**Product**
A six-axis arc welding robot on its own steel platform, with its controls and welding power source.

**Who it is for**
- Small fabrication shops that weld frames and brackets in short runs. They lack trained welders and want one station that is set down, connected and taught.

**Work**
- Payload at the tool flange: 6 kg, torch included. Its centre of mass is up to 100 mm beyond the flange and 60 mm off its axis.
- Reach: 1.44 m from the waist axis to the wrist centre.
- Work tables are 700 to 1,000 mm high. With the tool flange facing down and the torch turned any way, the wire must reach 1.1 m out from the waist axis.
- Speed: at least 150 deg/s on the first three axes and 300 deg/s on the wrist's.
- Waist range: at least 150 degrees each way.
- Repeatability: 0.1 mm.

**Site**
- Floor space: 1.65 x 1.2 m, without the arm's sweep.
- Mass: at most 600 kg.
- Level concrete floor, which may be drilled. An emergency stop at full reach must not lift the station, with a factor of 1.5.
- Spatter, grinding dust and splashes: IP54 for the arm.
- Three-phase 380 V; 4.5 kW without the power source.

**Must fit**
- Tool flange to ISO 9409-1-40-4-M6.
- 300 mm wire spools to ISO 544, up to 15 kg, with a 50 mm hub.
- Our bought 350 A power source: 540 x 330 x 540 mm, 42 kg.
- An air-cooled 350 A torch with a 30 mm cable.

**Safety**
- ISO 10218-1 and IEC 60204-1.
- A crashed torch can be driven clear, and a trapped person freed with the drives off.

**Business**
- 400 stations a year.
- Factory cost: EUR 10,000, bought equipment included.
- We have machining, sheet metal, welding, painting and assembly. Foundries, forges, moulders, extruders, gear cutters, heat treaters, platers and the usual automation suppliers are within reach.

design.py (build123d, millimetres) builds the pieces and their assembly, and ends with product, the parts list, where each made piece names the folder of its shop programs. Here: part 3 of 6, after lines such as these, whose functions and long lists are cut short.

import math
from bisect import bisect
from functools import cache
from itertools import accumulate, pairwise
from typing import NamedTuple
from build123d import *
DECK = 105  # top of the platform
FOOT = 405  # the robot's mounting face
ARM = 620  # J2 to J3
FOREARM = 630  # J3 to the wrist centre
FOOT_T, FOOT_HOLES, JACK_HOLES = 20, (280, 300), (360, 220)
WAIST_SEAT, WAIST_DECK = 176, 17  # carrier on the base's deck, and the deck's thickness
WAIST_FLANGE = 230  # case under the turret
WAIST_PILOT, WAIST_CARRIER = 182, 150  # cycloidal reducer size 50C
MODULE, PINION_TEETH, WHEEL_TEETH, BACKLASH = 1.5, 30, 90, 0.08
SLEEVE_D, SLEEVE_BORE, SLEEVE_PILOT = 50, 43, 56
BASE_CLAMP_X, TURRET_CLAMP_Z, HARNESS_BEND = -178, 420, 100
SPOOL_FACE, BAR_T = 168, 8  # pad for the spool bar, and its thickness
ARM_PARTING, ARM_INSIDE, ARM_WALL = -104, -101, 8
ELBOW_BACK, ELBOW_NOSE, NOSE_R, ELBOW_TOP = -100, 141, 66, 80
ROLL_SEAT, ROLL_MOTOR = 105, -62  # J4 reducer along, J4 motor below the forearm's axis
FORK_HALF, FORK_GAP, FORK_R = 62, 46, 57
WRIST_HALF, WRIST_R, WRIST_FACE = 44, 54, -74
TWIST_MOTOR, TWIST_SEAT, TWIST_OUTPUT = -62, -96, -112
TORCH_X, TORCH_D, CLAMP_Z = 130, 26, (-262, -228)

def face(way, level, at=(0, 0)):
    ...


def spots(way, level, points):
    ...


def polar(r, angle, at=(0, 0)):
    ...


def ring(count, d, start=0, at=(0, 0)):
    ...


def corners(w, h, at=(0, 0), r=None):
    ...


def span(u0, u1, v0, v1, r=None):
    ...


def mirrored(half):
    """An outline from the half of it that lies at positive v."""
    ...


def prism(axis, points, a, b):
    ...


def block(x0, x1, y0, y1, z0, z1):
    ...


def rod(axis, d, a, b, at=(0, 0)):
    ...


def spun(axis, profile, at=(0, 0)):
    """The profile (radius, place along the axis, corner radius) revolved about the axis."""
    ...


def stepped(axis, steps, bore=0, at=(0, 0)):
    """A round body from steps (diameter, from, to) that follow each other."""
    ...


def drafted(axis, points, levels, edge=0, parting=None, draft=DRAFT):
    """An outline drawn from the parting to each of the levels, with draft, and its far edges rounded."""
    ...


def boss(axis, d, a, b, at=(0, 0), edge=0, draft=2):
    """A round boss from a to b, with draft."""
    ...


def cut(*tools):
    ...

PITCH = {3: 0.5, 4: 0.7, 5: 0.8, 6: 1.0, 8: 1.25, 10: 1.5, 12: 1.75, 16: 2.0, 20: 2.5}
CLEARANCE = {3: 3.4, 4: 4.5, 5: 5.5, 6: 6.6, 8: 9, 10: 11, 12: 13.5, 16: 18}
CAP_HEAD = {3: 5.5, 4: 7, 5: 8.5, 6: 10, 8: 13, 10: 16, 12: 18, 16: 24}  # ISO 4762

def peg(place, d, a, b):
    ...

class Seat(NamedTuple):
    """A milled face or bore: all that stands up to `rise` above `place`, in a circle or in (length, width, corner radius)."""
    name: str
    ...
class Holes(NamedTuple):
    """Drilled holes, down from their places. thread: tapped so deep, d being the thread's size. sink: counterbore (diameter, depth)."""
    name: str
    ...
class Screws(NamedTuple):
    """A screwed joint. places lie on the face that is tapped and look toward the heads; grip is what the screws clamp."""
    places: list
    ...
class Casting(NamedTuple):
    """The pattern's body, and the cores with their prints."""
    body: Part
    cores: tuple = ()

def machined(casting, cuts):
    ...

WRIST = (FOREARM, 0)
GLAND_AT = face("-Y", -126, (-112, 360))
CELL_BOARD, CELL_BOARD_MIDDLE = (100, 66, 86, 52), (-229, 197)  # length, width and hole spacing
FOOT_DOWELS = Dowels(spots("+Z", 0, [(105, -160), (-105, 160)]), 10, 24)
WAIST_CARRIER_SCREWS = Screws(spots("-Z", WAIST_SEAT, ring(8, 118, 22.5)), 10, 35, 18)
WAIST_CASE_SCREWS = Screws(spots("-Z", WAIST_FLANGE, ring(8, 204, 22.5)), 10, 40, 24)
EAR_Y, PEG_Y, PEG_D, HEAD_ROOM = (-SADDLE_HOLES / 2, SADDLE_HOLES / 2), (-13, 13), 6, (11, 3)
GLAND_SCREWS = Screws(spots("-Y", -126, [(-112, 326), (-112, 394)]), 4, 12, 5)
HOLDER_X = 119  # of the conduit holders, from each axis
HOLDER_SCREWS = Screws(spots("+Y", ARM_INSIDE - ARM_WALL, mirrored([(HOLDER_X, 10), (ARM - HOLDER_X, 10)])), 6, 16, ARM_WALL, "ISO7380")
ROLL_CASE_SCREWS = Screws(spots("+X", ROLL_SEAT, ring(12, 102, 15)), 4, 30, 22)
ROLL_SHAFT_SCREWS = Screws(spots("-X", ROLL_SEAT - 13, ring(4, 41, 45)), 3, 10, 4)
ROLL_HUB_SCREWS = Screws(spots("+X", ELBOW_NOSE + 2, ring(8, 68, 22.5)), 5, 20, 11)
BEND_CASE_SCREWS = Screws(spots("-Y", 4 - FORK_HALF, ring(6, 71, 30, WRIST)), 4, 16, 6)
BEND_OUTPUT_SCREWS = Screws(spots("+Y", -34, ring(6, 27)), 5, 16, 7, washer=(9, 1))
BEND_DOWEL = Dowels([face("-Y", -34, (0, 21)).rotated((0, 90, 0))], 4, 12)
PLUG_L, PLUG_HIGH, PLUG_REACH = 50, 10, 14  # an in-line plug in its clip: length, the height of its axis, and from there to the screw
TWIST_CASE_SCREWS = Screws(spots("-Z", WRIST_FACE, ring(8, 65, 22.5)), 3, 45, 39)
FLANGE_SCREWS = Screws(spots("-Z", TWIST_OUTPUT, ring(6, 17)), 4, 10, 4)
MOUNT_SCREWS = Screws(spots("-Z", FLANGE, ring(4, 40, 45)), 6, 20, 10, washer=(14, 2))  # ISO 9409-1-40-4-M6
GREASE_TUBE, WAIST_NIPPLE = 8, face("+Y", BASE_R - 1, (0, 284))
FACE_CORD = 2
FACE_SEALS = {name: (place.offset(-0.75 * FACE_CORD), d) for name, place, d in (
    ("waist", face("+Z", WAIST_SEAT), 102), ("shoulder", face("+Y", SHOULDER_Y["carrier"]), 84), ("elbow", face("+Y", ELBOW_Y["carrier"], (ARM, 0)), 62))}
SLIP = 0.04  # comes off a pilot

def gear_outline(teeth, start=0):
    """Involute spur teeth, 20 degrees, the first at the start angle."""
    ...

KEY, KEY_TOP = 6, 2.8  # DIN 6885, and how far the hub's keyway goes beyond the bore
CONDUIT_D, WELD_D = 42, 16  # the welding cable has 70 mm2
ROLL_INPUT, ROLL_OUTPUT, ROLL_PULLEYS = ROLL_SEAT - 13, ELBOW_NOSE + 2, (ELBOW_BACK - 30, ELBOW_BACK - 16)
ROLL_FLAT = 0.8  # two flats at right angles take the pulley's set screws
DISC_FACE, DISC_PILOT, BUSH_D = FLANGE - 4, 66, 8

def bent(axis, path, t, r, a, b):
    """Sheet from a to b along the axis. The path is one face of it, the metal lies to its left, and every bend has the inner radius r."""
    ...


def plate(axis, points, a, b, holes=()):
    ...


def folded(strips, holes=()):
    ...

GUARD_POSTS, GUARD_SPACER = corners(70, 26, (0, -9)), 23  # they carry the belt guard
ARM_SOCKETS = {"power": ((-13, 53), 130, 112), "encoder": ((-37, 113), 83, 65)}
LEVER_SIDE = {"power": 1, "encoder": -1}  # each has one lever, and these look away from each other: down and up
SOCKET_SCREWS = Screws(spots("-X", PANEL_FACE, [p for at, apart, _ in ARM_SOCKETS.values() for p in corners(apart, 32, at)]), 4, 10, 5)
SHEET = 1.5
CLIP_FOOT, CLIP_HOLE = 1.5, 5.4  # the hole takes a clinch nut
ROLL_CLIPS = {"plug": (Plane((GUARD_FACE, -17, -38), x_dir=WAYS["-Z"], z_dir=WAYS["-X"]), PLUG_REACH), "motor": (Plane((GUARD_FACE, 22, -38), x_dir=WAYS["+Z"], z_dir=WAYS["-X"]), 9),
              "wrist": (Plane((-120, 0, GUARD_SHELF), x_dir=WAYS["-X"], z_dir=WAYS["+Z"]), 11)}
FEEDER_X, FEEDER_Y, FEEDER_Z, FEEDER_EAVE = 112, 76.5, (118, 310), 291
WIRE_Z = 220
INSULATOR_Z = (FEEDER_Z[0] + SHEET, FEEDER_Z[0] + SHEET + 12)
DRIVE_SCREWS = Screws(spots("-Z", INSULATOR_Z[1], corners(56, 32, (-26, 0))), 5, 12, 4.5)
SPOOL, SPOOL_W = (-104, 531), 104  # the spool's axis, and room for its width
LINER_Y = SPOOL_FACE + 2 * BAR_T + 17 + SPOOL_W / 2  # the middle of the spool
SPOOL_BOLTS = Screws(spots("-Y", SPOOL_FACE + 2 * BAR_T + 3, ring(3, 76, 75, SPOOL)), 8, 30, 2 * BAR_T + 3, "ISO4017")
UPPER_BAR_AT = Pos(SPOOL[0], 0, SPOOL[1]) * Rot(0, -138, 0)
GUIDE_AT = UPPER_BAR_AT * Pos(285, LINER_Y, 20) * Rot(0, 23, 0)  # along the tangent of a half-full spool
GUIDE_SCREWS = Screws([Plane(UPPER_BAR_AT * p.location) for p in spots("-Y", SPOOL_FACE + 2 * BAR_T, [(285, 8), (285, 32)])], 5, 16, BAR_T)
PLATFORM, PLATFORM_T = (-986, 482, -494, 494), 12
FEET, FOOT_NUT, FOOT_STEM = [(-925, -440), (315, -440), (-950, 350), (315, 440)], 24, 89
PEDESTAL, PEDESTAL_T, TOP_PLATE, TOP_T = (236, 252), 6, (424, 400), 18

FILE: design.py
FOOT_BOLTS = Screws(spots("+Z", FOOT, corners(*FOOT_HOLES)), 16, 40, FOOT_T + 3)
TOP_STOCK = 2  # the top is faced after welding
TOP_HOLDS = spots("+Z", FOOT + TOP_STOCK, ring(8, 200, 22.5))  # sunk screws hold the top on the mill; their holes then drain it
TOP_PLATE_HOLES = [Holes("screw heads", TOP_HOLDS, 14, 9, blind=True, point=0.3), Holes("holding holes", TOP_HOLDS, 6.6, TOP_T + TOP_STOCK),
                   Holes("way to the harness clamp's screws", spots("+Z", FOOT + TOP_STOCK, [(BASE_CLAMP_X, y) for y in EAR_Y]), 14, TOP_T + TOP_STOCK)]
TOP_PLATE_CUTS = [Seat("mounting face", face("+Z", FOOT), (TOP_PLATE[0] + 10, TOP_PLATE[1] + 10, 5), TOP_STOCK), FOOT_DOWELS._replace(places=[p.offset(FOOT) for p in FOOT_DOWELS.places]).reamed("dowels")]
TOP_PLATE_THREADS = FOOT_BOLTS.tapped("foot bolts", through=TOP_T)
# A frame of square tube under the plate takes the pedestal's moment to the feet
BEAM, BEAM_WALL, BEAM_Z = 80, 4, DECK - PLATFORM_T - 40
CROSS_X, CROSS_HALF, LONG_Y = (-865, FEET[1][0]), 385, PEDESTAL[1] / 2
BEAMS = {"Cross beam": (2 * CROSS_HALF, [Pos(x, -CROSS_HALF, BEAM_Z) * Rot(0, 0, 90) for x in CROSS_X]),
         "Long beam": (CROSS_X[1] - CROSS_X[0] - BEAM, [Pos(CROSS_X[0] + BEAM / 2, y, BEAM_Z) for y in (-LONG_Y, LONG_Y)]),
         "Short beam": (2 * LONG_Y - BEAM, [Pos(side * PEDESTAL[0] / 2, BEAM / 2 - LONG_Y, BEAM_Z) * Rot(0, 0, 90) for side in (-1, 1)])}
STOP_T, STOPS_AT = 5, [Pos(-436, -424, DECK), Pos(-938, -291, DECK)]


def platform_blank():
    return plate("Z", span(*PLATFORM, 4), DECK - PLATFORM_T, DECK, [rod("Z", 30, 0, DECK + 1)])  # the hole drains the pedestal


def make_platform():
    return machined(Casting(platform_blank()), PLATFORM_CUTS)


def beam(name):
    with BuildPart() as piece:
        with BuildSketch(Plane.YZ):
            RectangleRounded(BEAM, BEAM, 2 * BEAM_WALL)
            RectangleRounded(BEAM - 2 * BEAM_WALL, BEAM - 2 * BEAM_WALL, BEAM_WALL, mode=Mode.SUBTRACT)
        extrude(amount=BEAMS[name][0])
    return piece.part


def make_cross_beam():
    return beam("Cross beam")


def make_long_beam():
    return beam("Long beam")


def make_short_beam():
    return beam("Short beam")


def make_pedestal_half():
    x, y = PEDESTAL[0] / 2, PEDESTAL[1] / 2
    return folded([bent("Z", [(0, -y), (x, -y), (x, y), (0, y)], PEDESTAL_T, 8, DECK, FOOT - TOP_T)])


def top_plate_blank():
    return plate("Z", corners(*TOP_PLATE, r=4), FOOT - TOP_T, FOOT + TOP_STOCK)


def make_pedestal_top():
    return machined(Casting(top_plate_blank()), [*TOP_PLATE_HOLES, *TOP_PLATE_CUTS, TOP_PLATE_THREADS])


def make_welder_stop():
    return plate("X", [(-15, 0), (15, 0), (15, 106, 2), (-15, 106, 2)], -STOP_T / 2, STOP_T / 2, [rod("X", 8, -3, 3, (0, 88))])


# ---------------------------------------------------------------- cabinet
CAB_X, CAB_Y, CAB_Z, DOOR, PAN_T = (-922, -488), (-22, 522), (155, 734), 19, 3
STRIP_Y, DOOR_SPLIT = 352, 440
FRONT, REAR, CAB_FLOOR = CAB_X[0] - 1 - DOOR, CAB_X[1] + 1 + DOOR, CAB_Z[0] + PAN_T
FRAME_T, FRAME_W = 3, 19  # a frame in each mouth takes the doors' seals and cams

DOOR_SEAL = (6, 10, 21)  # from the door's edge, width and free height
PILOT = 3.2  # for 4.2 tapping screws
LEAF, KNUCKLE = 9.5, 5  # from a hinge's pin to its screws, and to its back


class Door(NamedTuple):
    """It is hinged on the near side, and opens toward `way` along x."""
    way: int
    z: tuple
    hinges: tuple  # their heights
    latch: tuple  # y and z
    opens: float

    @property
    def skin(self):
        return REAR if self.way > 0 else FRONT

    @property
    def pin(self):
        return CAB_X[self.way > 0] + self.way / 2

    @property
    def latch_at(self):
        return face("+X" if self.way > 0 else "-X", self.skin, self.latch)

    @property
    def earth_at(self):
        """A flush stud in the skin, inside the seal."""
        return face("-X" if self.way > 0 else "+X", self.skin, (CAB_Y[0] + 40, self.z[0] + 30))

    def rim(self, inset, r):
        """Its outline in y and z, moved inward."""
        return span(CAB_Y[0] + inset, (CAB_Y[1] if self.way > 0 else STRIP_Y - 1) - inset, self.z[0] + inset, self.z[1] - inset, r)

    def leaf_holes(self, moving):
        return [(self.pin + LEAF * self.way * (1 if moving else -1), z + up) for z in self.hinges for up in (-11, 11)]


# The hinges have no stop: the front doors' angle is that of use, and the rear door opens until it nears the robot's base
DOORS = {"upper": Door(-1, (DOOR_SPLIT + 1.5, CAB_Z[1]), (674, 490), (315, 575), 120), "lower": Door(-1, (CAB_Z[0], DOOR_SPLIT - 1.5), (383, 203), (315, 290), 120),
         "rear": Door(1, CAB_Z, (674, 215), (468, 445), 45)}
HINGE_SCREWS = Screws(spots("-Y", CAB_Y[0], [p for door in DOORS.values() for p in door.leaf_holes(False)]), 4.2, 9.5, 4, "TAPPING")
DOOR_SCREWS = {name: HINGE_SCREWS._replace(places=spots("-Y", CAB_Y[0], door.leaf_holes(True))) for name, door in DOORS.items()}
FILTER = (-602, 625)
EYES, EYE_IN, LIFT_T = [(-883, 12), (-527, 488)], 34, 4  # each stands EYE_IN from a side
CAB_FEET, FOOT_STUD = span(-880, -530, 20, 440), 10
PLATFORM_CUTS = [Screws(spots("+Z", DECK, CAB_FEET), 8, FOOT_STUD, 0).tapped("cabinet feet", through=PLATFORM_T)]
CAB_FOOT_SCREWS = Screws(spots("+Z", CAB_Z[0], CAB_FEET), 8, 12, PAN_T)
CONTROLS = {"switch": (440, 572), "start": (424, 484), "stop": (424, 404)}
CAB_GLANDS = {"power": (-650, 280), "encoder": (-650, 205), "pendant": (-650, 130), "welder": (-650, 40)}  # in the floor
MAINS, GUARD, RELEASE, AIR_OUTLET = (-575, 450), (-575, 530), (-880, 660), (-735, 580)  # on the far side
EARTHS = [(-740, 315), (-705, 5)]  # one stud for the supply's earth, one for the doors' straps
STRAP_BOW = 100  # each strap rises in a bow, which pays out as its door opens
STAND, STAND_T = (260, 76), 2  # middle and half width
STAND_SCREWS = Screws(spots("+Z", CAB_Z[1], [(-850, STAND[0]), (-705, STAND[0])]), 4.2, 9.5, 2, "TAPPING")
BACKPLATE = -510  # its face
# Name: width, height, depth, plugs, and y, z of the middle on the mounting plate
MODULES = {"large": (66, 170, 170, 5, [(312, 612), (240, 612)]), "medium": (52, 170, 150, 5, [(175, 612), (117, 612)]), "small": (42, 170, 130, 5, [(64, 612), (30, 410)]),
           "controller": (70, 170, 140, 5, [(94, 410)]), "supply": (60, 125, 115, 3, [(168, 410)]), "contactor": (46, 80, 90, 3, [(320, 458), (270, 458)]),
           "control breaker": (36, 80, 75, 3, [(224, 458)]), "breaker": (54, 80, 75, 3, [(318, 350)]), "safety": (45, 80, 115, 3, [(266, 350)])}
MODULE_SCREWS = Screws(spots("-X", BACKPLATE, [(y, z + side * (h / 2 + 7)) for _, h, _, _, places in MODULES.values() for y, z in places for side in (-1, 1)]), 4.2, 9.5, 2, "TAPPING")
RELAY_BOARD, RELAY_MIDDLE = (240, 92, 228, 80), (200, 246)
RELAY_BOARD_AT, RELAY_POSTS = face("-X", BACKPLATE - 10 + SHEET, RELAY_MIDDLE), corners(*RELAY_BOARD[2:], RELAY_MIDDLE)
# The board's plugs: the middle of each, on the board
RELAY_PLUGS = {"supply": (-110, 0), "fan": (-110, -22), "safety": (-76, -37), "buttons": (-29, -37), "pendant": (13, -37), "guard": (58, -37), "contactor A": (91, -37), "contactor B": (91, 37),
               "arm": (-80, 37), "release": (-39, 37), "controller": (0, 37), "drives": (33, 37), "welder": (55, 37)}
TRANSFORMER, TRANSFORMER_H = (-715, 428), 230  # along the far side, behind the control strip, so that the doors open on the mounting plate
TRANSFORMER_STUDS = corners(260, 150, TRANSFORMER)
FILTER_CUTOUT, OUTLET_CUTOUT = 125, 177


def pilots(joint):
    return joint.pegs(PILOT, -SHEET - 0.1, 0)


def make_cabinet_hood():
    """Near side and top."""
    return folded([bent("X", [(CAB_Y[1] - PAN_T, CAB_Z[1]), (CAB_Y[0], CAB_Z[1]), (CAB_Y[0], CAB_FLOOR)], SHEET, SHEET, *CAB_X)],
                  [*pilots(HINGE_SCREWS), *pilots(STAND_SCREWS), prism("Y", corners(FILTER_CUTOUT, FILTER_CUTOUT, FILTER, 2), CAB_Y[0] - 1, CAB_Y[0] + 3),
                   *(rod("Z", 9, CAB_Z[1] - 3, CAB_Z[1] + 1, p) for p in EYES)])


def make_cabinet_pan():
    """Floor and far side, thick enough for the transformer."""
    wall, floor = (CAB_Y[1] - PAN_T - 1, CAB_Y[1] + 1), (CAB_Z[0] - 1, CAB_FLOOR + 1)
    outlet = prism("Y", corners(OUTLET_CUTOUT, OUTLET_CUTOUT, AIR_OUTLET, 2), *wall)
    return folded([bent("X", [(CAB_Y[0], CAB_Z[0]), (CAB_Y[1], CAB_Z[0]), (CAB_Y[1], CAB_Z[1])], PAN_T, PAN_T, *CAB_X)],
                  [*CAB_FOOT_SCREWS.pegs(), outlet, rod("Y", 40.4, *wall, MAINS), *(rod("Y", 25.4, *wall, p) for p in (GUARD, RELEASE)), *(rod("Z", 6, *floor, p) for p in TRANSFORMER_STUDS + EARTHS),
                   *(rod("Z", d + 0.4, *floor, p) for d, p in zip((40, 40, 16, 16), CAB_GLANDS.values()))])


def make_lifting_bar():
    """From side to side under the top; it takes an eye bolt's pull to both walls."""
    return plate("Z", span(-25, 25, PAN_T - EYE_IN, CAB_Y[1] - CAB_Y[0] - PAN_T - EYE_IN, 2), -LIFT_T, 0, [rod("Z", 9, -LIFT_T - 1, 1)])


def door_frame(x, far, *doors):
    """It is welded in all round."""
    return plate("X", span(CAB_Y[0] + SHEET, far, CAB_FLOOR, CAB_Z[1] - SHEET, PAN_T), x, x + FRAME_T, [prism("X", DOORS[name].rim(FRAME_W, 4), x - 1, x + FRAME_T + 1) for name in doors])


def make_front_frame():
    return door_frame(CAB_X[0], STRIP_Y + 8, "upper", "lower")


def make_rear_frame():
    return door_frame(CAB_X[1] - FRAME_T, CAB_Y[1] - PAN_T, "rear")


def tray(skin, rim, y0, y1, z0, z1, holes):
    """A panel at x = skin, with four flanges that end at x = rim. Its corners are welded shut, and drawn as bent."""
    order, notch = 1 if skin < rim else -1, 2 * SHEET + 0.5
    return folded([bent("Z", [(rim, y1), (skin, y1), (skin, y0), (rim, y0)][::order], SHEET, SHEET, z0 + notch, z1 - notch),
                   bent("Y", [(rim, z1), (skin, z1), (skin, z0), (rim, z0)][::order], SHEET, SHEET, y0 + notch, y1 - notch)], holes)


def make_control_strip():
    return tray(FRONT, CAB_X[0], STRIP_Y + 1, CAB_Y[1], *CAB_Z, [rod("X", 22.3, FRONT - 1, FRONT + 3, at) for at in CONTROLS.values()])


def door_tray(name, far):
    door = DOORS[name]
    return tray(door.skin, door.skin - DOOR * door.way, CAB_Y[0], far, *door.z, [*pilots(DOOR_SCREWS[name]), door.latch_at * prism("Z", corners(20, 66, r=3), -3, 1), peg(door.earth_at, 4, -1, 3)])


def make_upper_door():
    return door_tray("upper", STRIP_Y - 1)


def make_lower_door():
    return door_tray("lower", STRIP_Y - 1)


def make_rear_door():
    return door_tray("rear", CAB_Y[1])


def make_mounting_plate():
    y0, y1 = CAB_Y[0] + SHEET, CAB_Y[1] - PAN_T
    return folded([bent("Z", [(BACKPLATE - 22, y0), (BACKPLATE + SHEET, y0), (BACKPLATE + SHEET, y1), (BACKPLATE - 22, y1)], SHEET, SHEET, 195, 722)],
                  [*pilots(MODULE_SCREWS), *(rod("X", 4.2, BACKPLATE - 1, BACKPLATE + 3, p) for p in RELAY_POSTS)])


PENDANT_AT = Plane((-732, STAND[0], 828), x_dir=(0, -1, 0), z_dir=(-math.sin(math.radians(58)), 0, math.cos(math.radians(58))))  # the middle of its back
PENDANT_SOLE = -88


def make_pendant_stand():
    """Two cheeks, notched for the pendant's back and sole, and a front wall."""
    low, (y, half), t = CAB_Z[1], STAND, STAND_T
    notch = [PENDANT_AT.from_local_coords((0, v, w)) for v, w in ((PENDANT_SOLE, 46), (PENDANT_SOLE, 0), (4, 0))]
    cheek = [(-890, low - 1), (-890, low + 40, 4), *((p.X, p.Z, r) for p, r in zip(notch, (4, 0, 4))), (-683, low + 86, 6), (-676, low + 12), (-676, low - 1)]
    with BuildPart() as piece:
        add(bent("X", [(y - half, low + 120), (y - half, low), (y + half, low), (y + half, low + 120)], t, t, -890, -676))
        add(prism("Y", cheek, y - half - 1, y + half + 1), mode=Mode.INTERSECT)
        add(bent("Y", [(-895, low + 40), (-895, low), (-880, low)], t, t, y - half + 5, y + half - 5))
        cut(*STAND_SCREWS.pegs(4.6))
    return piece.part


CELLS = [(-26, 10), (-26, -10)]  # the plus pins of both holders


def board(length, width, along, across, hole, more=()):
    return plate("Z", corners(length, width), 0, 1.6, [*(rod("Z", hole, -1, 3, p) for p in corners(along, across)), *more])


def make_battery_board():
    return board(*CELL_BOARD, 4.3, [rod("Z", 2.64, -1, 3, (x + u, y + v)) for x, y in CELLS for u, v in ((2.75, 6), (49.25, -6))])


def make_relay_board():
    return board(*RELAY_BOARD, 3.2)


# ================================================================ bought parts
def unit(bodies, holes=()):
    """The outside of a bought part."""
    with BuildPart() as piece:
        add(list(bodies))
        if holes:
            cut(*holes)
    return piece.part


def hexagon(axis, flats, a, b, at=(0, 0)):
    return prism(axis, ring(6, flats / math.cos(math.pi / 6), 0, at), a, b)


def torus(axis, d, cord, level, at=(0, 0)):
    return Solid.make_torus(d / 2, cord / 2, face("+" + axis, level, at))


@cache
def screw(kind, d, length):
    shank = [(0, -length), (0.39 * d, -length), (d / 2, min(0.12 * d, 0.6) - length), (d / 2, 0)]
    if kind == "ISO4017":
        flats, high = {6: (10, 4), 8: (13, 5.3)}[d]
        return unit([spun("Z", [*shank, (0, 0)]), hexagon("Z", flats, 0, high)])
    if kind == "ISO4762":
        r = CAP_HEAD[d] / 2
        return unit([spun("Z", [*shank, (r, 0), (r, 0.9 * d), (0.9 * r, d), (0, d)])], [hexagon("Z", round(0.8 * d), 0.45 * d, d + 1)])
    r, high = (0.95 * d, 0.55 * d) if kind == "ISO7380" else (d, 0.75 * d)
    return unit([spun("Z", [*shank, (r, 0), (r, 0.3 * high), (0.85 * r, 0.6 * high), (0.45 * r, high), (0, high)])], [hexagon("Z", 0.6 * d, 0.3 * high, d)])


def screws(at, joint):
    return [at * p.offset(joint.grip + joint.washer[1]).location * screw(joint.kind, joint.size, joint.length) for p in joint.places]


@cache
def set_screw(d, length):
    return unit([spun("Z", [(0, -length), (0.39 * d, -length), (d / 2, 0.12 * d - length), (d / 2, 0), (0, 0)])], [hexagon("Z", d / 2, -0.39 * length, 1)])


def washer(bore, d, thick):
    return unit([stepped("Z", [(d, 0, thick)], bore)])


def washers(at, joint):
    return [at * p.offset(joint.grip).location * washer(joint.size + 0.4, *joint.washer) for p in joint.places]


def insulating_bush():
    return unit([stepped("Z", [(BUSH_D, 1 - MOUNT_SCREWS.grip, 0), (MOUNT_SCREWS.washer[0], 0, MOUNT_SCREWS.washer[1])], MOUNT_SCREWS.size + 0.2)])


def clinch_nut(size):
    shank, d = {4: (CLIP_HOLE, 7.9), 5: (6.4, 8.7)}[size]
    return unit([stepped("Z", [(shank, -0.9, 0), (d, 0, 2)], size)])


def dowel(d, length):
    return unit([spun("Z", [(0, 0), (0.4 * d, 0), (d / 2, 0.1 * d), (d / 2, length - 0.1 * d), (0.4 * d, length), (0, length)])])


def dowels(at, pins):
    return [at * p.offset(-pins.length / 2).location * dowel(pins.d, pins.length) for p in pins.places]


def diamond_pin(at, pins, k=0):
    """Its free half touches on two lands only, and is relieved toward the pilot or the round pin, so that it clocks without binding."""
    d, half = pins.d, pins.length / 2
    shank = d + 0.02  # p6, tight in any H7 hole
    lands = [(0.35 * d, 0), (0.12 * d, d / 2), (-0.12 * d, d / 2), (-0.35 * d, 0), (-0.12 * d, -d / 2), (0.12 * d, -d / 2)]
    head = prism("Z", lands, half, pins.length) & spun("Z", [(0, half), (d / 2 - 0.015, half), (d / 2 - 0.015, pins.length - 0.1 * d), (0.4 * d, pins.length), (0, pins.length)])
    place = pins.places[k].offset(-half)
    if k:
        place = Plane(place.origin, pins.places[0].origin - pins.places[k].origin, place.z_dir)
    return at * place.location * unit([spun("Z", [(0, 0), (0.4 * d, 0), (shank / 2, 0.1 * d), (shank / 2, half), (0, half)]), head])


def bearing_ring(bore, d, width, inner):
    """Each ring has its half of the race."""
    split = bore + (d - bore) * 0.32
    if inner:
        return unit([stepped("Z", [(split, 0, width)], bore)])
    return unit([spun("Z", [(split / 2 + 0.05, 0.3), (d / 2 - 1.5, 0.3), (d / 2 - 1.5, 0), (d / 2, 0), (d / 2, width), (d / 2 - 1.5, width), (d / 2 - 1.5, width - 0.3), (split / 2 + 0.05, width - 0.3)])])


def lip_seal(bore, d, width):
    return unit([spun("Z", [(bore / 2, 0), (d / 2, 0), (d / 2, width), (d / 2 - (d - bore) / 6, width), (d / 2 - (d - bore) / 6, 0.35 * width), (bore / 2 + (d - bore) / 8, 0.35 * width), (bore / 2, 0.7 * width)])])


def v_ring():
    """It grips the stub, and its lip wipes the wrist body's side, outside the bearing."""
    back, side = FORK_GAP + 1, WRIST_HALF
    return unit([spun("Y", [(14, back), (21.7, back), (21.7, side + 1), (20.9, side - 0.3), (19.9, side + 1), (14, side + 1)])])


def o_ring_groove(axis, pilot, cord, level, at=(0, 0)):
    return stepped(axis, [(pilot + 1, level - 0.68 * cord, level + 0.68 * cord)], pilot - 1.6 * cord, at)


def o_ring(pilot, cord):
    return unit([torus("Z", pilot - 0.6 * cord, cord, 0)])


def motor_ring(at, servo, cord):
    """In the step under a motor's flange."""
    return at * Pos(0, 0, 0.375 * cord) * o_ring(servo.pilot[0] + 1.6 * cord, cord)


def face_ring(at, name):
    place, d = FACE_SEALS[name]
    return at * place.offset(0.375 * FACE_CORD).location * unit([torus("Z", d - FACE_CORD, FACE_CORD, 0)])


def buffer(d, high, stud):
    return unit([rod("Z", stud.size, -stud.length, 0), spun("Z", [(0, 0), (d / 2, 0), (d / 2, high, 2), (0, high)])])


def grease_nipple():
    return unit([rod("Z", 6, -5.5, 0), hexagon("Z", 7, 0, 3), spun("Z", [(0, 3), (2.4, 3), (2.4, 5.5), (3.2, 7), (2, 9.5), (0, 9.5)])])


def grease_plug():
    return unit([stepped("Z", [(6, -6, 0), (9, 0, 3)])], [hexagon("Z", 3, 0, 4)])


SPOUT, UNION_HEAD = (17, 11), 5  # how far an elbow's tube socket stands out and how high it lies; a union's hexagon


def grease_elbow():
    """It swivels on its stem, and is drawn as set."""
    out, high = SPOUT
    return unit([rod("Z", 8, -7, 0), hexagon("Z", 10, 0, 4), rod("Z", 9.6, 4, high), rod("X", 13, -6, out, (0, high))], [rod("Z", 5, -8, high), rod("X", GREASE_TUBE, -3, out + 1, (0, high))])


def grease_union():
    """The tube goes into its stem, a nipple or a plug into its head."""
    return unit([rod("Z", 12, -STEM, 0), hexagon("Z", 17, 0, UNION_HEAD)], [stepped("Z", [(GREASE_TUBE, -STEM - 1, -4), (6, -4, UNION_HEAD + 1)])])


# ---------------------------------------------------------------- servo motors: the flange's face is at z = 0, the shaft points up
class Servo(NamedTuple):
    side: float
    length: float
    flange: float
    pilot: tuple  # diameter, height
    circle: float
    screw: float
    shaft: tuple  # diameter, end
    rotor: tuple  # diameter, length
    plug: tuple  # how far it stands out, half width
    keyed: bool = False

    @property
    def levels(self):
        """Where the stator, the brake and the encoder end."""
        return -round(0.66 * self.length), -round(0.84 * self.length), -self.length

    @property
    def journal(self):
        return self.shaft[0] + 6 * self.keyed

    def case(self, a, b):
        half, relief = self.side / 2, self.circle / math.sqrt(2) - self.side / 2 - CAP_HEAD[self.screw] / math.sqrt(2) - 1.5
        return prism("Z", mirrored([(half, relief, 2), (relief, half, 2), (-relief, half, 2), (-half, relief, 2)]), a, b)

    def stator(self, tapped=False):
        low, top = self.levels[0], -self.flange - 4
        flange = prism("Z", corners(self.side, self.side), -self.flange, 0) & rod("Z", self.circle + 2.4 * self.screw, -self.flange, 0)
        room = stepped("Z", [(self.journal + 0.06, low - 1, top - self.rotor[1] - 1), (self.rotor[0] + 1, top - self.rotor[1] - 1, top + 1), (self.journal + 0.06, top + 1, 10)])
        holes = [rod("Z", self.screw if tapped else CLEARANCE[self.screw], -self.flange - 0.01, 1, p) for p in ring(4, self.circle, 45)]
        return unit([flange, self.case(low, -self.flange), rod("Z", self.pilot[0] - SLIP, 0, self.pilot[1])], [room, *holes])

    def threads(self):
        return [{"male": False, "d": self.screw, "pitch": PITCH[self.screw], "from": [*p, 0], "to": [*p, -self.flange]} for p in ring(4, self.circle, 45)]

    def brake(self):
        return unit([self.case(self.levels[1], self.levels[0])], [rod("Z", self.journal + 0.5, self.levels[1] - 1, 0)])

    def encoder(self, turn=0):
        """The cap, with the keyed socket for the motor's one cable."""
        _, high, low = self.levels
        r, (out, half) = 0.36 * self.side, self.plug
        socket = Rot(0, 0, turn) * prism("Z", span(r - half, self.side / 2 + out, -half, half, 1.5), high - 0.6 * (high - low), high)
        return unit([spun("Z", [(0, low), (r, low, 0.04 * self.side), (r, high), (0, high)]), socket], [rod("Z", self.journal + 4, high - 8, high + 1)])

    def spindle(self):
        d, end = self.shaft
        top, shoulder = -self.flange - 4, self.pilot[1] + 2
        body = stepped("Z", [(self.journal, self.levels[1] - 6, top - self.rotor[1]), (self.rotor[0], top - self.rotor[1], top), (self.journal, top, shoulder), (d, shoulder, end)])
        return unit([body], [self.key(), rod("Z", 6, end - 16, end + 1)] if self.keyed else [block(d / 2 - 0.5, d, -d, d, shoulder, end + 1)])

    def key(self):
        d, end = self.shaft
        return prism("X", corners(KEY, 20, (0, end - 12.5), KEY / 2), d / 2 - 3.5, d / 2 + 2.5)

    def end_thread(self):
        return [{"male": False, "d": 6, "pitch": 1, "from": [0, 0, self.shaft[1]], "to": [0, 0, self.shaft[1] - 16]}]


LARGE = Servo(130, 163, 12, (110, 6), 145, 8, (22, 33), (76, 62), (12, 9), True)  # 1.5 kW
MEDIUM = Servo(80, 128, 8, (70, 3), 90, 5, (19, 33), (44, 50), (11, 8), True)  # 750 W
SMALL = Servo(60, 118, 8, (50, 3), 70, 4, (14, 30), (32, 46), (8, 6))  # 400 W
TINY = Servo(40, 96, 5, (30, 2.5), 46, 3, (8, 18), (21, 36), (5.6, 4.5))  # 100 W


# ---------------------------------------------------------------- reducers: cases and outputs interlock at their main bearings
def waist_case():
    low, top = WAIST_SEAT + 14, WAIST_FLANGE + 16
    room = stepped("Z", [(WAIST_CARRIER + 0.1, low - 1, 199.95), (166.1, 199.95, 236.05), (WAIST_CARRIER + 0.1, 236.05, top + 1)])
    return unit([stepped("Z", [(WAIST_PILOT, low, WAIST_FLANGE - 24), (222, WAIST_FLANGE - 24, WAIST_FLANGE), (WAIST_PILOT - SLIP, WAIST_FLANGE, top)])],
                [room, o_ring_groove("Z", WAIST_PILOT, 3, WAIST_FLANGE + 8), *WAIST_CASE_SCREWS.pegs()])


def waist_carrier():
    return unit([stepped("Z", [(WAIST_CARRIER - SLIP, WAIST_SEAT, 200), (166, 200, 236), (WAIST_CARRIER, 236, 246)], SLEEVE_PILOT)], [rod("Z", 66.1, 231.9, 247), *WAIST_CARRIER_SCREWS.sockets()])


def centre_gear():
    with BuildPart() as piece:
        extrude(Pos(0, 0, 249) * gear_outline(WHEEL_TEETH, 180 / WHEEL_TEETH), 15, (0, 0, 1))
        add(stepped("Z", [(66, 232, 268), (60, 268, 278)]))
        cut(rod("Z", 53, 230, 280))
    return piece.part


def cycloidal_case(y, at, d, pilot, carrier, joint, cord):
    face_y, back = y["case"], y["case"] + 16
    room = stepped("Y", [(carrier + 0.1, face_y - 40, face_y - 16.05), (carrier + 10.1, face_y - 16.05, face_y - 3.95), (carrier + 0.1, face_y - 3.95, back + 1)], at=at)
    return unit([stepped("Y", [(d, face_y - joint.grip, face_y), (pilot - SLIP, face_y, back)], at=at)], [room, o_ring_groove("Y", pilot, cord, face_y + 8, at), *joint.pegs()])


def cycloidal_carrier(y, at, carrier, joint, pin):
    steps = [(carrier - SLIP, y["carrier"], y["case"] - 16), (carrier + 10, y["case"] - 16, y["case"] - 4), (carrier, y["case"] - 4, y["case"] + 16)]
    return unit([stepped("Y", steps, at=at)], [rod("Y", 25, y["case"] - 6, y["case"] + 17, at), *joint.sockets(), *pin.sockets()])


def input_gear(servo, y):
    """Sold with the reducer, and bored for the motor; its teeth are not drawn."""
    (d, end), tip = servo.shaft, y["motor"] - y["case"] - 4
    shoulder = servo.pilot[1] + 2
    return unit([stepped("Z", [(d + 15, shoulder, end + 6), (24, end + 6, tip)], 6.6)],
                [rod("Z", d, 0, end + 1), block(0, d / 2 + KEY_TOP, -KEY / 2, KEY / 2, 0, end + 1), rod("Z", 11, end + 30, tip + 1)])


def roll_case():
    s = ROLL_SEAT
    room = stepped("X", [(47.1, s - 9, s - 5.05), (56.1, s - 5.05, s + 4.05), (47.1, s + 4.05, s + 7.9), (85.1, s + 7.9, s + 11.95), (93.1, s + 11.95, s + 19.05), (85.1, s + 19.05, s + 23)])
    return unit([stepped("X", [(86 - SLIP, s - 8, s), (110, s, s + 22)])], [room, *ROLL_CASE_SCREWS.pegs()])


def roll_output():
    s = ROLL_SEAT
    return unit([stepped("X", [(85, s + 8, s + 12), (93, s + 12, s + 19), (85, s + 19, ROLL_OUTPUT)], 48)], ROLL_HUB_SCREWS.sockets())


def roll_wave_generator():
    return unit([stepped("X", [(47, ROLL_INPUT, ROLL_SEAT - 5), (56, ROLL_SEAT - 5, ROLL_SEAT + 4), (47, ROLL_SEAT + 4, ROLL_SEAT + 24)], 24)],
                [rod("X", 28, ROLL_INPUT - 1, ROLL_INPUT + 4), *ROLL_SHAFT_SCREWS.sockets()])


def bend_case():
    seat = 4 - FORK_HALF
    room = stepped("Y", [(8.06, -70, -63.05), (36.1, -63.05, -56.95), (50.1, -56.95, -53.05), (55.1, -53.05, -47.95), (50.1, -47.95, -40)], at=WRIST)
    return unit([stepped("Y", [(44, seat - 9.5, seat - 6), (79, seat - 6, seat), (63 - SLIP, seat, -FORK_GAP)], at=WRIST)], [room, *BEND_CASE_SCREWS.pegs()])


def bend_output():
    return unit([stepped("Y", [(50, -56, -53), (55, -53, -48), (50 - SLIP, -48, -34)])], [rod("Y", 36.4, -57, -50), *BEND_OUTPUT_SCREWS.sockets(), *BEND_DOWEL.sockets(far=True)])


def bend_wave_generator():
    return unit([stepped("Y", [(8, -80, -63), (36, -63, -50.5)], at=WRIST)], [block(FOREARM + 3.5, FOREARM + 5, -81, -69, -5, 5)])


def twist_case():
    s = TWIST_SEAT
    room = stepped("Z", [(40.1, s - 15, s - 11.05), (46.1, s - 11.05, s - 4.95), (40.1, s - 4.95, s - 1), (29.2, s - 1, s + 9)])
    return unit([stepped("Z", [(56 - SLIP, s - 14, s - 7), (73, s - 7, s), (48 - SLIP, s, s + 8)])], [room, *TWIST_CASE_SCREWS.pegs()])


def twist_output():
    s = TWIST_SEAT
    return unit([stepped("Z", [(40, TWIST_OUTPUT, s - 11), (46, s - 11, s - 5), (40, s - 5, s - 2)])], [rod("Z", 10, TWIST_OUTPUT - 1, TWIST_OUTPUT + 3), rod("Z", 29.4, s - 5, s), *FLANGE_SCREWS.sockets()])


def twist_wave_generator():
    return unit([stepped("Z", [(18, 5, 24), (29, 24, TWIST_MOTOR - TWIST_SEAT + 4.5)])], [rod("Z", 8, 0, 19), rod("X", 3, 0, 10, (0, 11))])


# ---------------------------------------------------------------- belts
class Pulley(NamedTuple):
    pitch: float
    teeth: int
    bore: float
    z: tuple  # its two faces, along the motor's shaft
    screw: tuple  # set screw: size, length
    flat: float = 0.5
    flanged: bool = True  # the driven pulleys have no flanges, so that the belts slide on
    angles: tuple = (0,)  # of the set screws

    @property
    def r(self):
        return self.pitch * self.teeth / math.pi / 2 - 0.12 * self.pitch

    @property
    def middle(self):
        return sum(self.z) / 2

    def solid(self):
        (a, b), rim = self.z, 0.8 * self.flanged
        flanges = [rod("Z", 2 * self.r + 4, *ends) for ends in ((a, a + rim), (b - rim, b)) if rim]
        gaps = [rod("Z", 0.62 * self.pitch, a + rim, b - rim, p) for p in ring(self.teeth, 2 * self.r - 0.2 * self.pitch)]
        return unit([rod("Z", 2 * self.r, a, b), *flanges], [rod("Z", self.bore, a - 1, b + 1), *gaps, *(Rot(0, 0, turn) * rod("X", self.screw[0], 0, 40, (0, self.middle)) for turn in self.angles)])

    def threads(self):
        return [{"male": False, "d": self.screw[0], "pitch": PITCH[self.screw[0]], "from": [*polar(self.bore / 2, turn), self.middle], "to": [*polar(self.r, turn), self.middle]} for turn in self.angles]

    def set_screws(self, at):
        return [at * Rot(0, 0, turn) * face("+X", self.bore / 2 - self.flat + self.screw[1], (0, self.middle)).location * set_screw(*self.screw) for turn in self.angles]


ROLL_SMALL, ROLL_LARGE = Pulley(5, 22, 14, (16, 30), (4, 6)), Pulley(5, 32, 30, (16, 30), (4, 6), ROLL_FLAT, False, (0, 90))  # HTD 5M
BEND_PULLEY = Pulley(3, 30, 8, (7, 18), (3, 6))  # HTD 3M
BEND_DRIVEN = BEND_PULLEY._replace(flanged=False)
ROLL_PULLEY_AT, BEND_PULLEY_AT = face("-X", ELBOW_BACK), face("-Y", -FORK_HALF, WRIST)


def round_two(first, second, apart):
    """A taut loop round a circle of the first radius at the origin, and one of the second along x."""
    angle = math.degrees(math.acos((first - second) / apart))
    a, b = ([polar(r, s * angle, (x, 0)) for s in (1, -1)] for r, x in ((first, 0), (second, apart)))
    return Wire([Edge.make_three_point_arc(a[0], (-first, 0), a[1]), Edge.make_line(a[1], b[1]), Edge.make_three_point_arc(b[1], (apart + second, 0), b[0]), Edge.make_line(b[0], a[0])])


def belt(first, second, apart, thick):
    back, teeth = (round_two(first.r + out, second.r + out, apart) for out in (thick, 0))
    return unit([Solid.extrude(Face(back, [teeth]), (0, 0, 9)).moved(Pos(0, 0, first.middle - 4.5))])


# ---------------------------------------------------------------- plugs, sockets and fittings: the panel's outer face is at z = 0
STEM = 13  # of a panel part, with its thread


def socket(thread, high, cup=True, bore=0):
    return unit([stepped("Z", [(thread, -STEM, 0), (thread + 6, 0, 3), (thread, 3, high)], bore)], [rod("Z", thread - 4, high - 5, high + 1)] if cup else [])


def panel_nut(thread):
    return spacer(thread + 5, thread, 4)


def behind(at, panel):
    return at * face("-Z", -panel).location


def gland(hole, panel, high, bore):
    return unit([spun("Z", [(bore / 2, -panel - 3), (hole / 2 + 3, -panel - 3), (hole / 2 + 3, -panel), (hole / 2 - 0.1, -panel), (hole / 2 - 0.1, 0), (hole / 2 + 4, 0), (hole / 2 + 4, 3),
                            (hole / 2 + 1, 3), (bore / 2 + 1.5, high), (bore / 2, high)])])


def cable_gland():
    return unit([rod("Z", 16, -8, 0), hexagon("Z", 19, 0, 3.5), spun("Z", [(0, 3.5), (7.6, 3.5), (7.6, 5.5), (10.6, 5.5), (10.6, 20), (7.6, 25), (0, 25)])], [rod("Z", 9.5, -9, 26)])


def cable_elbow():
    """The cable comes in at the side, and is gripped there; its way inside is not drawn."""
    return unit([stepped("Z", [(40, -STEM, 0), (46, 0, 46)]), rod("X", 34, 0, 45, (0, 28))])


SOCKET_BACK, SOCKET_TOP, PLUG_ENTRY, PLUG_NECK = 18, 29, 56, 26


def arm_socket(name):
    """A flanged housing with its insert, and a locking lever along one side."""
    _, apart, length = ARM_SOCKETS[name]
    side, half = LEVER_SIDE[name], apart / 2 - 5
    cheek = [(side * v, z, 3) for v, z in ((-4, 10), (-4, 19), (30, SOCKET_TOP), (30, SOCKET_TOP - 9))]
    levers = [rod("X", 6, -half - 1, half + 1, (side * 26, SOCKET_TOP - 5)), *(prism("X", cheek, end * (half - 0.5), end * (half + 1.2)) for end in (-1, 1))]
    return unit([prism("Z", corners(apart + 10, 43, r=4), 0, SOCKET_SCREWS.grip), prism("Z", corners(apart - 10, 43, r=4), SOCKET_SCREWS.grip, SOCKET_TOP),
                 prism("Z", corners(length - 2, 33, r=2), -SOCKET_BACK, 0), *levers], [rod("Z", CLEARANCE[4], -1, 6, p) for p in corners(apart, 32)])


def arm_plug(name, neck):
    half = ARM_SOCKETS[name][1] / 2 - 5
    return unit([drafted("Z", corners(2 * half, 43, r=4), (SOCKET_TOP, PLUG_ENTRY + 24), edge=3), rod("X", neck, -half - PLUG_NECK, 5 - half, (0, PLUG_ENTRY))])


def line_plug(joint):
    """A plug and its socket, coupled on a lead that runs along x, in a clip with a foot for one screw."""
    half = PLUG_L / 2
    return unit([stepped("X", [(11, -half, 6 - half), (15, 6 - half, -1), (13, -1, 1), (15, 1, half - 6), (11, half - 6, half)], at=(0, PLUG_HIGH)),
                 block(-7, 7, -6, 6, 0, PLUG_HIGH), block(-7, 7, 0, PLUG_REACH + 5, 0, joint.grip)], [rod("Z", CLEARANCE[joint.size], -1, 3, (0, PLUG_REACH))])


def lead_clip(name, d):
    """A cushioned P-clip round a lead that runs along x."""
    r, reach = d / 2 + CLIP_FOOT, ROLL_CLIPS[name][1]
    loop = [(reach + 5, 0), (reach + 5, CLIP_FOOT), (r, CLIP_FOOT), (r, 2 * r, r - 0.1), (-r, 2 * r, r - 0.1), (-r, 0, r - 0.1)]
    return unit([prism("X", loop, -5, 5)], [rod("X", d, -6, 6, (0, r)), rod("Z", CLEARANCE[4], -1, 2, (0, reach))])


def guard_spacer():
    return unit([hexagon("Z", 7, 0, GUARD_SPACER), rod("Z", 4, -8, 0)], [rod("Z", 4, GUARD_SPACER - 10, GUARD_SPACER + 1)])


GAS_COUPLING, COUPLING_L = Plane((-200, 28, 62), z_dir=(-0.45, 0.25, 0.86)), 34


def liner_boot():
    return unit([spun("Z", [(5.1, -SHEET - 3), (10, -SHEET - 3), (10, -SHEET), (6.9, -SHEET), (6.9, 0), (23, 0), (23, 5, 2), (14, 14, 6), (6.6, 150), (5.1, 150)])])


def cable_bush():
    return unit([spun("Z", [(7, -15), (9.02, -15), (9.02, 0), (11, 0), (11, 2), (7, 2, 1.5)])])


def cable_plate():
    return unit([prism("Z", corners(26, 84, r=4), 0, 5), spun("Z", [(0, 5), (12, 5), (10, 26), (0, 26)])], [rod("Z", WELD_D + 0.5, -1, 30), *GLAND_SCREWS.seen_from(GLAND_AT).pegs()])


# The conduits' ends in the lower arm: the place of each ring, the x of its foot, and the outline of its post
HOLDERS = {"shoulder": (Pos(104, -173, 0) * Rot(0, 0, 20), HOLDER_X - 3, [(105, -115), (113, -115), (113, -160), (95, -160), (95, -150), (105, -146)]),
           "elbow": (Pos(ARM - 130, -172, 0) * Rot(0, 0, -63), ARM - HOLDER_X + 3, span(ARM - 115, ARM - 107, -166, -115))}
RING_HALF = 8


def conduit_holder(name):
    """A foot, a post, and a ribbed ring that swivels on it and is drawn as set."""
    (ring_at, foot, post), floor = HOLDERS[name], ARM_INSIDE - ARM_WALL
    return unit([prism("Y", corners(22, 32, (foot, 0), 6), floor - 11, floor), prism("Z", post, -8, 8), ring_at * rod("X", CONDUIT_D + 7, -RING_HALF, RING_HALF)],
                [ring_at * rod("X", CONDUIT_D + 0.4, -30, 30), *HOLDER_SCREWS.sockets()])


def spacer(flats, size, length):
    return unit([hexagon("Z", flats, 0, length)], [rod("Z", size, -1, length + 1)] if length < 30 else [rod("Z", size, -1, 10), rod("Z", size, length - 10, length + 1)])

def female(size, *runs, pitch=None):
    return [{"male": False, "d": size, "pitch": pitch or PITCH[size], "from": [0, 0, a], "to": [0, 0, b]} for a, b in runs]


def male(size, a, b, pitch=None):
    return [{"male": True, "d": size, "pitch": pitch or PITCH[size], "from": [0, 0, a], "to": [0, 0, b]}]


# ---------------------------------------------------------------- welding equipment
def wire_drive():
    """Base, roll plate, gear motor, four rolls, the gas valve and the torch socket."""
    low = INSULATOR_Z[1]
    rolls = [rod("Y", 30, -9, 8, (x, WIRE_Z + side * 15.5)) for x in (-46, 6) for side in (-1, 1)]
    return unit([block(-62, 10, -24, 24, low, low + 12), prism("Y", span(-84, 44, low + 10, 268, 6), 8, 14), rod("Y", 62, 14, 66, (-20, 196)), rod("X", 40, -10, 90, (52, 175)),
                 *rolls, block(30, 60, -14, 14, WIRE_Z - 14, WIRE_Z + 14), rod("X", 41.6, 60, FEEDER_X + 14, (0, WIRE_Z)), block(-92, -54, 34, 66, 130, 154), block(-62, -54, 10, 36, low + 12, 154)],
                DRIVE_SCREWS.sockets())


def spool_hub():
    y = SPOOL_FACE + 2 * BAR_T + 3
    nut = y + 14 + SPOOL_W
    return unit([stepped("Y", [(98, y, y + 14), (50, y + 14, nut), (64, nut, nut + 10)], at=SPOOL)], [rod("Y", 30, y + 16, nut + 11, SPOOL), *SPOOL_BOLTS.sockets()])  # 50 mm, for 300 mm spools of ISO 544


def spool_cover(lid):
    """A dish on the bar, with a window for the wire, and a lid that snaps over its bead."""
    y, r = SPOOL_FACE + 2 * BAR_T, 158
    rim = y + 14 + SPOOL_W
    if lid:
        return unit([spun("Y", [(r + 0.05, rim - 14), (r + 2.5, rim - 14), (r + 2.5, rim + 8, 8), (40, rim + 8), (40, rim + 5), (r + 0.05, rim + 5, 3), (r + 0.05, rim - 4), (r + 0.65, rim - 5),
                                (r + 0.65, rim - 9), (r + 0.05, rim - 9)], SPOOL)])
    return unit([spun("Y", [(0, y), (r, y, 8), (r, rim - 9), (r + 0.6, rim - 9), (r + 0.6, rim - 6), (r, rim - 4), (r, rim), (r - 3, rim), (r - 3, y + 3, 5), (0, y + 3)], SPOOL)],
                [*SPOOL_BOLTS.pegs(), UPPER_BAR_AT * Rot(0, -32, 0) * prism("X", span(y + 14, rim - 16, -62, 62, 10), 120, 180)])


def liner_guide():
    return unit([UPPER_BAR_AT * block(277, 293, SPOOL_FACE + 2 * BAR_T, LINER_Y + 12, 0, 40), GUIDE_AT * stepped("X", [(22, -20, -12), (16, -12, 37)])],
                [GUIDE_AT * spun("X", [(0, -21), (10, -21), (5, -12, 8), (5, 40), (0, 40)]), *GUIDE_SCREWS.sockets()])


TORCH_AT = Pos(TORCH_X, 0, 0)
NECK_BEND = Pos(0, 0, -385) * Rot(0, 35, 0)


def torch_body():
    """Cable nut, clamped shank and collision sensor."""
    return unit([stepped("Z", [(30, -312, -296), (44, -296, CLAMP_Z[0] - 10), (TORCH_D, CLAMP_Z[0] - 10, -222), (28, -222, -206)])])


def torch_neck():
    with BuildPart() as piece:
        with BuildLine() as way:
            FilletPolyline((0, 0, -312), NECK_BEND.position, (NECK_BEND * Pos(0, 0, -45)).position, radius=60)
        with BuildSketch(face("+Z", -312)):
            Circle(8)
        sweep(path=way.wire())
    return piece.part


def torch_nozzle():
    return unit([NECK_BEND * spun("Z", [(0, -45), (11, -45), (11, -88), (8.5, -108), (7, -108), (7, -96), (3, -96), (2, -110), (0, -110)])])


WELDER_X, WELDER_Y, WELDER_Z = (-919, -466), (-410, -92), (152, 578)
WELDER_MID = sum(WELDER_Y) / 2
HANDLES = (-850, -478)
GRILLE = (-272, 290)


def power_source():
    """Case with its front bezel, feet, handle posts, fan guard and sockets."""
    (x0, x1), (y0, y1), (z0, z1) = WELDER_X, WELDER_Y, WELDER_Z
    end = lambda out: [(y0 - out, z0), (y1 + out, z0), (y1 + out, z1 - 20, 3), (y1 - 26, z1 + out, 3), (y0 + 26, z1 + out, 3), (y0 - out, z1 - 20, 3)]
    bezel = prism("X", end(2), x1, x1 + 40) & prism("Y", [(x1, z0), (x1 + 20, z0), (x1 + 30, 385), (x1 + 14, z1 + 3), (x1, z1 + 3)], y0 - 5, y1 + 5)
    feet = [prism("Z", corners(40, 40, p, 5), DECK, z0) for p in corners(356, y1 - y0 - 42, (-697, WELDER_MID))]
    posts = [prism("X", [(WELDER_MID + s * u, z, r) for u, z, r in ((76, z1 - 1, 0), (118, z1 - 1, 0), (102, z1 + 60, 9), (58, z1 + 60, 2), (58, z1 + 30, 2), (76, z1 + 28, 3))], x - 19, x + 19) for x in HANDLES for s in (-1, 1)]
    scoops = [prism("X", [(WELDER_MID + s * u, z) for u, z in ((92, z1 + 5), (125, z1 + 5), (110, z1 + 50), (92, z1 + 50))], x - 13, x + 13) for x in HANDLES for s in (-1, 1)]
    handle_screws = [rod("Z", 10, z1 + 4, z1 + 10, (x, WELDER_MID + s * 104)) for x in HANDLES for s in (-1, 1)]
    guard = [stepped("X", [(d, x0 - 9, x0 - 6)], d - 6, GRILLE) for d in range(44, 221, 22)]
    spokes = [Pos(0, *GRILLE) * Rot(a, 0, 0) * prism("Z", [(x0 + 1, -124), (x0 - 7, -118), (x0 - 7, 118), (x0 + 1, 124), (x0 + 1, 118), (x0 - 4, 114), (x0 - 4, -114), (x0 + 1, -118)], -2, 2) for a in (45, -45)]
    heads = [*(rod("Y", 9, y0 - 4, y0 + 1, (x, 548)) for x in (-888, -680, -476)), *(rod("Z", 9, z1 - 1, z1 + 3, (x0 + 34, WELDER_MID + s * 92)) for s in (-1, 1)),
             *(rod("X", 10, x0 - 6, x0 + 1, p) for p in ring(4, 248, 45, GRILLE))]
    fittings = [rod("X", 34, x0 - 10, x0, (-232, 484)), rod("X", 30, x0 - 4, x0, (-222, 425)), *(rod("X", 40, x1 + 10, x1 + 40, (y, 215)) for y in (-340, -170)), *(rod("X", 30, x1 + 10, x1 + 38, (y, 480)) for y in (-320, -250, -180))]
    return unit([prism("X", end(0), x0, x1), block(x0, x1, y0 - 1.5, y1 + 1.5, 540, z1 - 21), bezel, *feet, *posts, *guard, *spokes, *heads, *fittings], [*(scoop - screw for scoop, screw in zip(scoops, handle_screws)), rod("X", 222, x0, x0 + 25, GRILLE)])


def power_source_side(side):
    y = WELDER_Y[side > 0]
    louvres = [prism("X", [(y + side, z), (y + 6 * side, z), (y + side, z + 7)], x, x + 72) for x in (-670, -576) for z in range(194, 360, 11)]
    heads = [rod("Y", 9, y + side, y + 4 * side, p) for p in ((-890, 358), (-474, 358), (-890, 162), (-681, 162), (-474, 162))]
    return unit([block(*WELDER_X, *sorted((y, y + 1.5 * side)), WELDER_Z[0], 540), *louvres, *heads])


def power_source_grip():
    return unit([prism("Y", corners(30, 22, (0, WELDER_Z[1] + 46), 10), WELDER_MID - 58, WELDER_MID + 58)],
                [rod("Y", 2.5, WELDER_MID - 59, WELDER_MID + 59, (x, WELDER_Z[1] + 57)) for x in (-4.5, 0, 4.5)])


def power_source_terminals():
    return unit([drafted("X", span(-384, -296, 468, 552, 8), (WELDER_X[0], WELDER_X[0] - 42), edge=4, draft=3)])


def power_source_breaker():
    x = WELDER_X[0]
    return unit([block(x - 8, x, -226, -154, 508, 542), *(block(x - 18, x - 7, y, y + 12, 514, 524) for y in (-220, -196, -172))])


# ---------------------------------------------------------------- cabinet fittings
FOOT_PAD, FOOT_RIM = 3, 10
ANCHORS, ANCHOR_HOLE, ANCHOR_SEAT = ring(2, 70, 90), 11, 21  # for M10 floor anchors


def anchor_holes():
    return [rod("Z", d, z, FOOT_STEM, p) for p in ANCHORS for d, z in ((ANCHOR_HOLE, -1), (ANCHOR_SEAT, FOOT_RIM))]


def levelling_foot():
    """Each is screwed to the floor on site before the arm runs: the station's weight alone doesn't hold it down in an emergency stop."""
    return unit([spun("Z", [(0, FOOT_PAD), (48, FOOT_PAD), (48, FOOT_RIM, 3), (20, 20), (12, 38), (8, 38), (8, FOOT_STEM), (0, FOOT_STEM)])], anchor_holes())


def foot_pad():
    return unit([spun("Z", [(0, 0), (47, 0, 1), (47, FOOT_PAD), (0, FOOT_PAD)])], anchor_holes())


def cabinet_foot():
    return unit([spun("Z", [(0, DECK), (22, DECK, 3), (26, CAB_Z[0]), (0, CAB_Z[0])]), rod("Z", 8, DECK - FOOT_STUD, DECK)], [rod("Z", 8, CAB_Z[0] - 14, CAB_Z[0] + 1)])


def hinge_leaf(fixed):
    """The fixed leaf has the two outer knuckles and the pin."""
    knuckles = [(-20, -10.2), (10.2, 20)] if fixed else [(-10, 10)]
    pin = rod("Y", 4 if fixed else 4.1, -20, 20, (0, KNUCKLE))
    bodies = [prism("Z", span(4.2, 23, -20, 20, 3), 0, 4), *(part for a, b in knuckles for part in (rod("Y", 8, a, b, (0, KNUCKLE)), block(1, 8, a, b, 1, 4)))]
    holes = [rod("Z", 4.6, -1, 4.01, (LEAF, v)) for v in (-11, 11)]
    return unit([*bodies, pin], holes) if fixed else unit(bodies, [*holes, pin])


def stud(d, length):
    return unit([spun("Z", [(0, 0), (d / 2, 0), (d / 2, length - 0.1 * d), (0.4 * d, length), (0, length)])])


def door_seal(name):
    """A hollow strip, joined to a ring and glued into the door. Its bore is not drawn."""
    door, (inset, wide, high) = DOORS[name], DOOR_SEAL
    back = door.skin - door.way * SHEET
    return unit([prism("X", door.rim(inset, 4 + wide), back, back - door.way * high)], [prism("X", door.rim(inset + wide, 4), back + door.way, back - door.way * (high + 1))])


def barbs(hole, wide, panel=SHEET):
    return prism("X", [(side * (hole / 2 + out), z) for side, steps in ((1, 1), (-1, -1)) for out, z in ((0.6, -panel), (-0.5, -7))[::steps]], -wide / 2, wide / 2)


CAM_AT = -DOOR - FRAME_T - 1.2  # the cam's face, behind the door's skin and the frame


def latch_housing():
    """It snaps into the door."""
    return unit([prism("Z", corners(27, 84, r=6), 0, 4), prism("Z", corners(19.8, 65.8, r=3), -14, 0), barbs(66, 12)], [rod("Z", 12.1, -15, 5)])


def latch_handle():
    """Its cylinder lock lets it turn only with the key."""
    return unit([prism("Z", corners(16, 70, r=5), 4, 8), stepped("Z", [(15, CAM_AT, -14.05), (12, -14.05, 4)]), block(-4, 4, -4, 4, CAM_AT - 2.8, CAM_AT), rod("Z", 13, 8, 9, (0, 24))],
                [rod("Z", 5, CAM_AT - 3, CAM_AT + 8), block(-1, 1, 20, 28, 5, 10)])


def latch_cam():
    """Its edges are pressed back to ramps, which draw the door onto its seal."""
    across = [(v, CAM_AT - back) for v, back in ((-15, 4), (-6, 0), (6, 0), (15, 4), (15, 7), (6, 3), (-6, 3), (-15, 7))]
    return unit([prism("X", across, -9, 47) & prism("Z", span(-8.5, 46, -14.5, 14.5, 2), CAM_AT - 8, CAM_AT + 1)], [block(-4.03, 4.03, -4.03, 4.03, CAM_AT - 4, CAM_AT + 1)])


def filter_fan():
    slats = [prism("X", [(v, 8), (v, 13), (v + 6.5, 8)], -70, 70) for v in (-70 + 7.8 * k for k in range(18))]
    heads = [rod("Z", 7, 7, 13.5, p) for p in corners(132, 136)]
    return unit([prism("Z", corners(152, 152, r=5), 0, 8), *slats, *heads, prism("Z", corners(FILTER_CUTOUT - 0.4, FILTER_CUTOUT - 0.4, r=2), -8, 0), barbs(FILTER_CUTOUT, 60),
                 prism("Z", corners(120, 120, r=6), -42, -8)], [stepped("Z", [(114, -43, -12)], 44)])


def outlet_filter():
    """A louvred grille over a filter mat; it snaps into the far side."""
    slats = [prism("X", [(v, 8), (v, 13), (v + 6.5, 8)], -94, 94) for v in (-93 + 7.8 * k for k in range(24))]
    return unit([prism("Z", corners(204, 204, r=5), 0, 8), *slats, prism("Z", corners(OUTLET_CUTOUT - 0.4, OUTLET_CUTOUT - 0.4, r=2), -8, 0), barbs(OUTLET_CUTOUT, 80, PAN_T)])


def brake_release():
    """A sealed box outside the cabinet, with a selector for the axis and a sunk button; its lead comes in through the stem."""
    return unit([prism("Z", corners(60, 100, r=6), 0, 30), rod("Z", 25, -STEM, 0), rod("Z", 30, 30, 36, (0, 24)), prism("Z", corners(7, 28, (0, 24), 3), 36, 46), rod("Z", 34, 30, 44, (0, -24))],
                [stepped("Z", [(28, 36, 45)], 23, (0, -24)), rod("Z", 28, 40, 45, (0, -24))])


def eye_bolt():
    return unit([rod("Z", 8, -STEM, 0), boss("Z", 20, 0, 7, draft=15), torus("X", 28, 8, 0, (0, 21))])
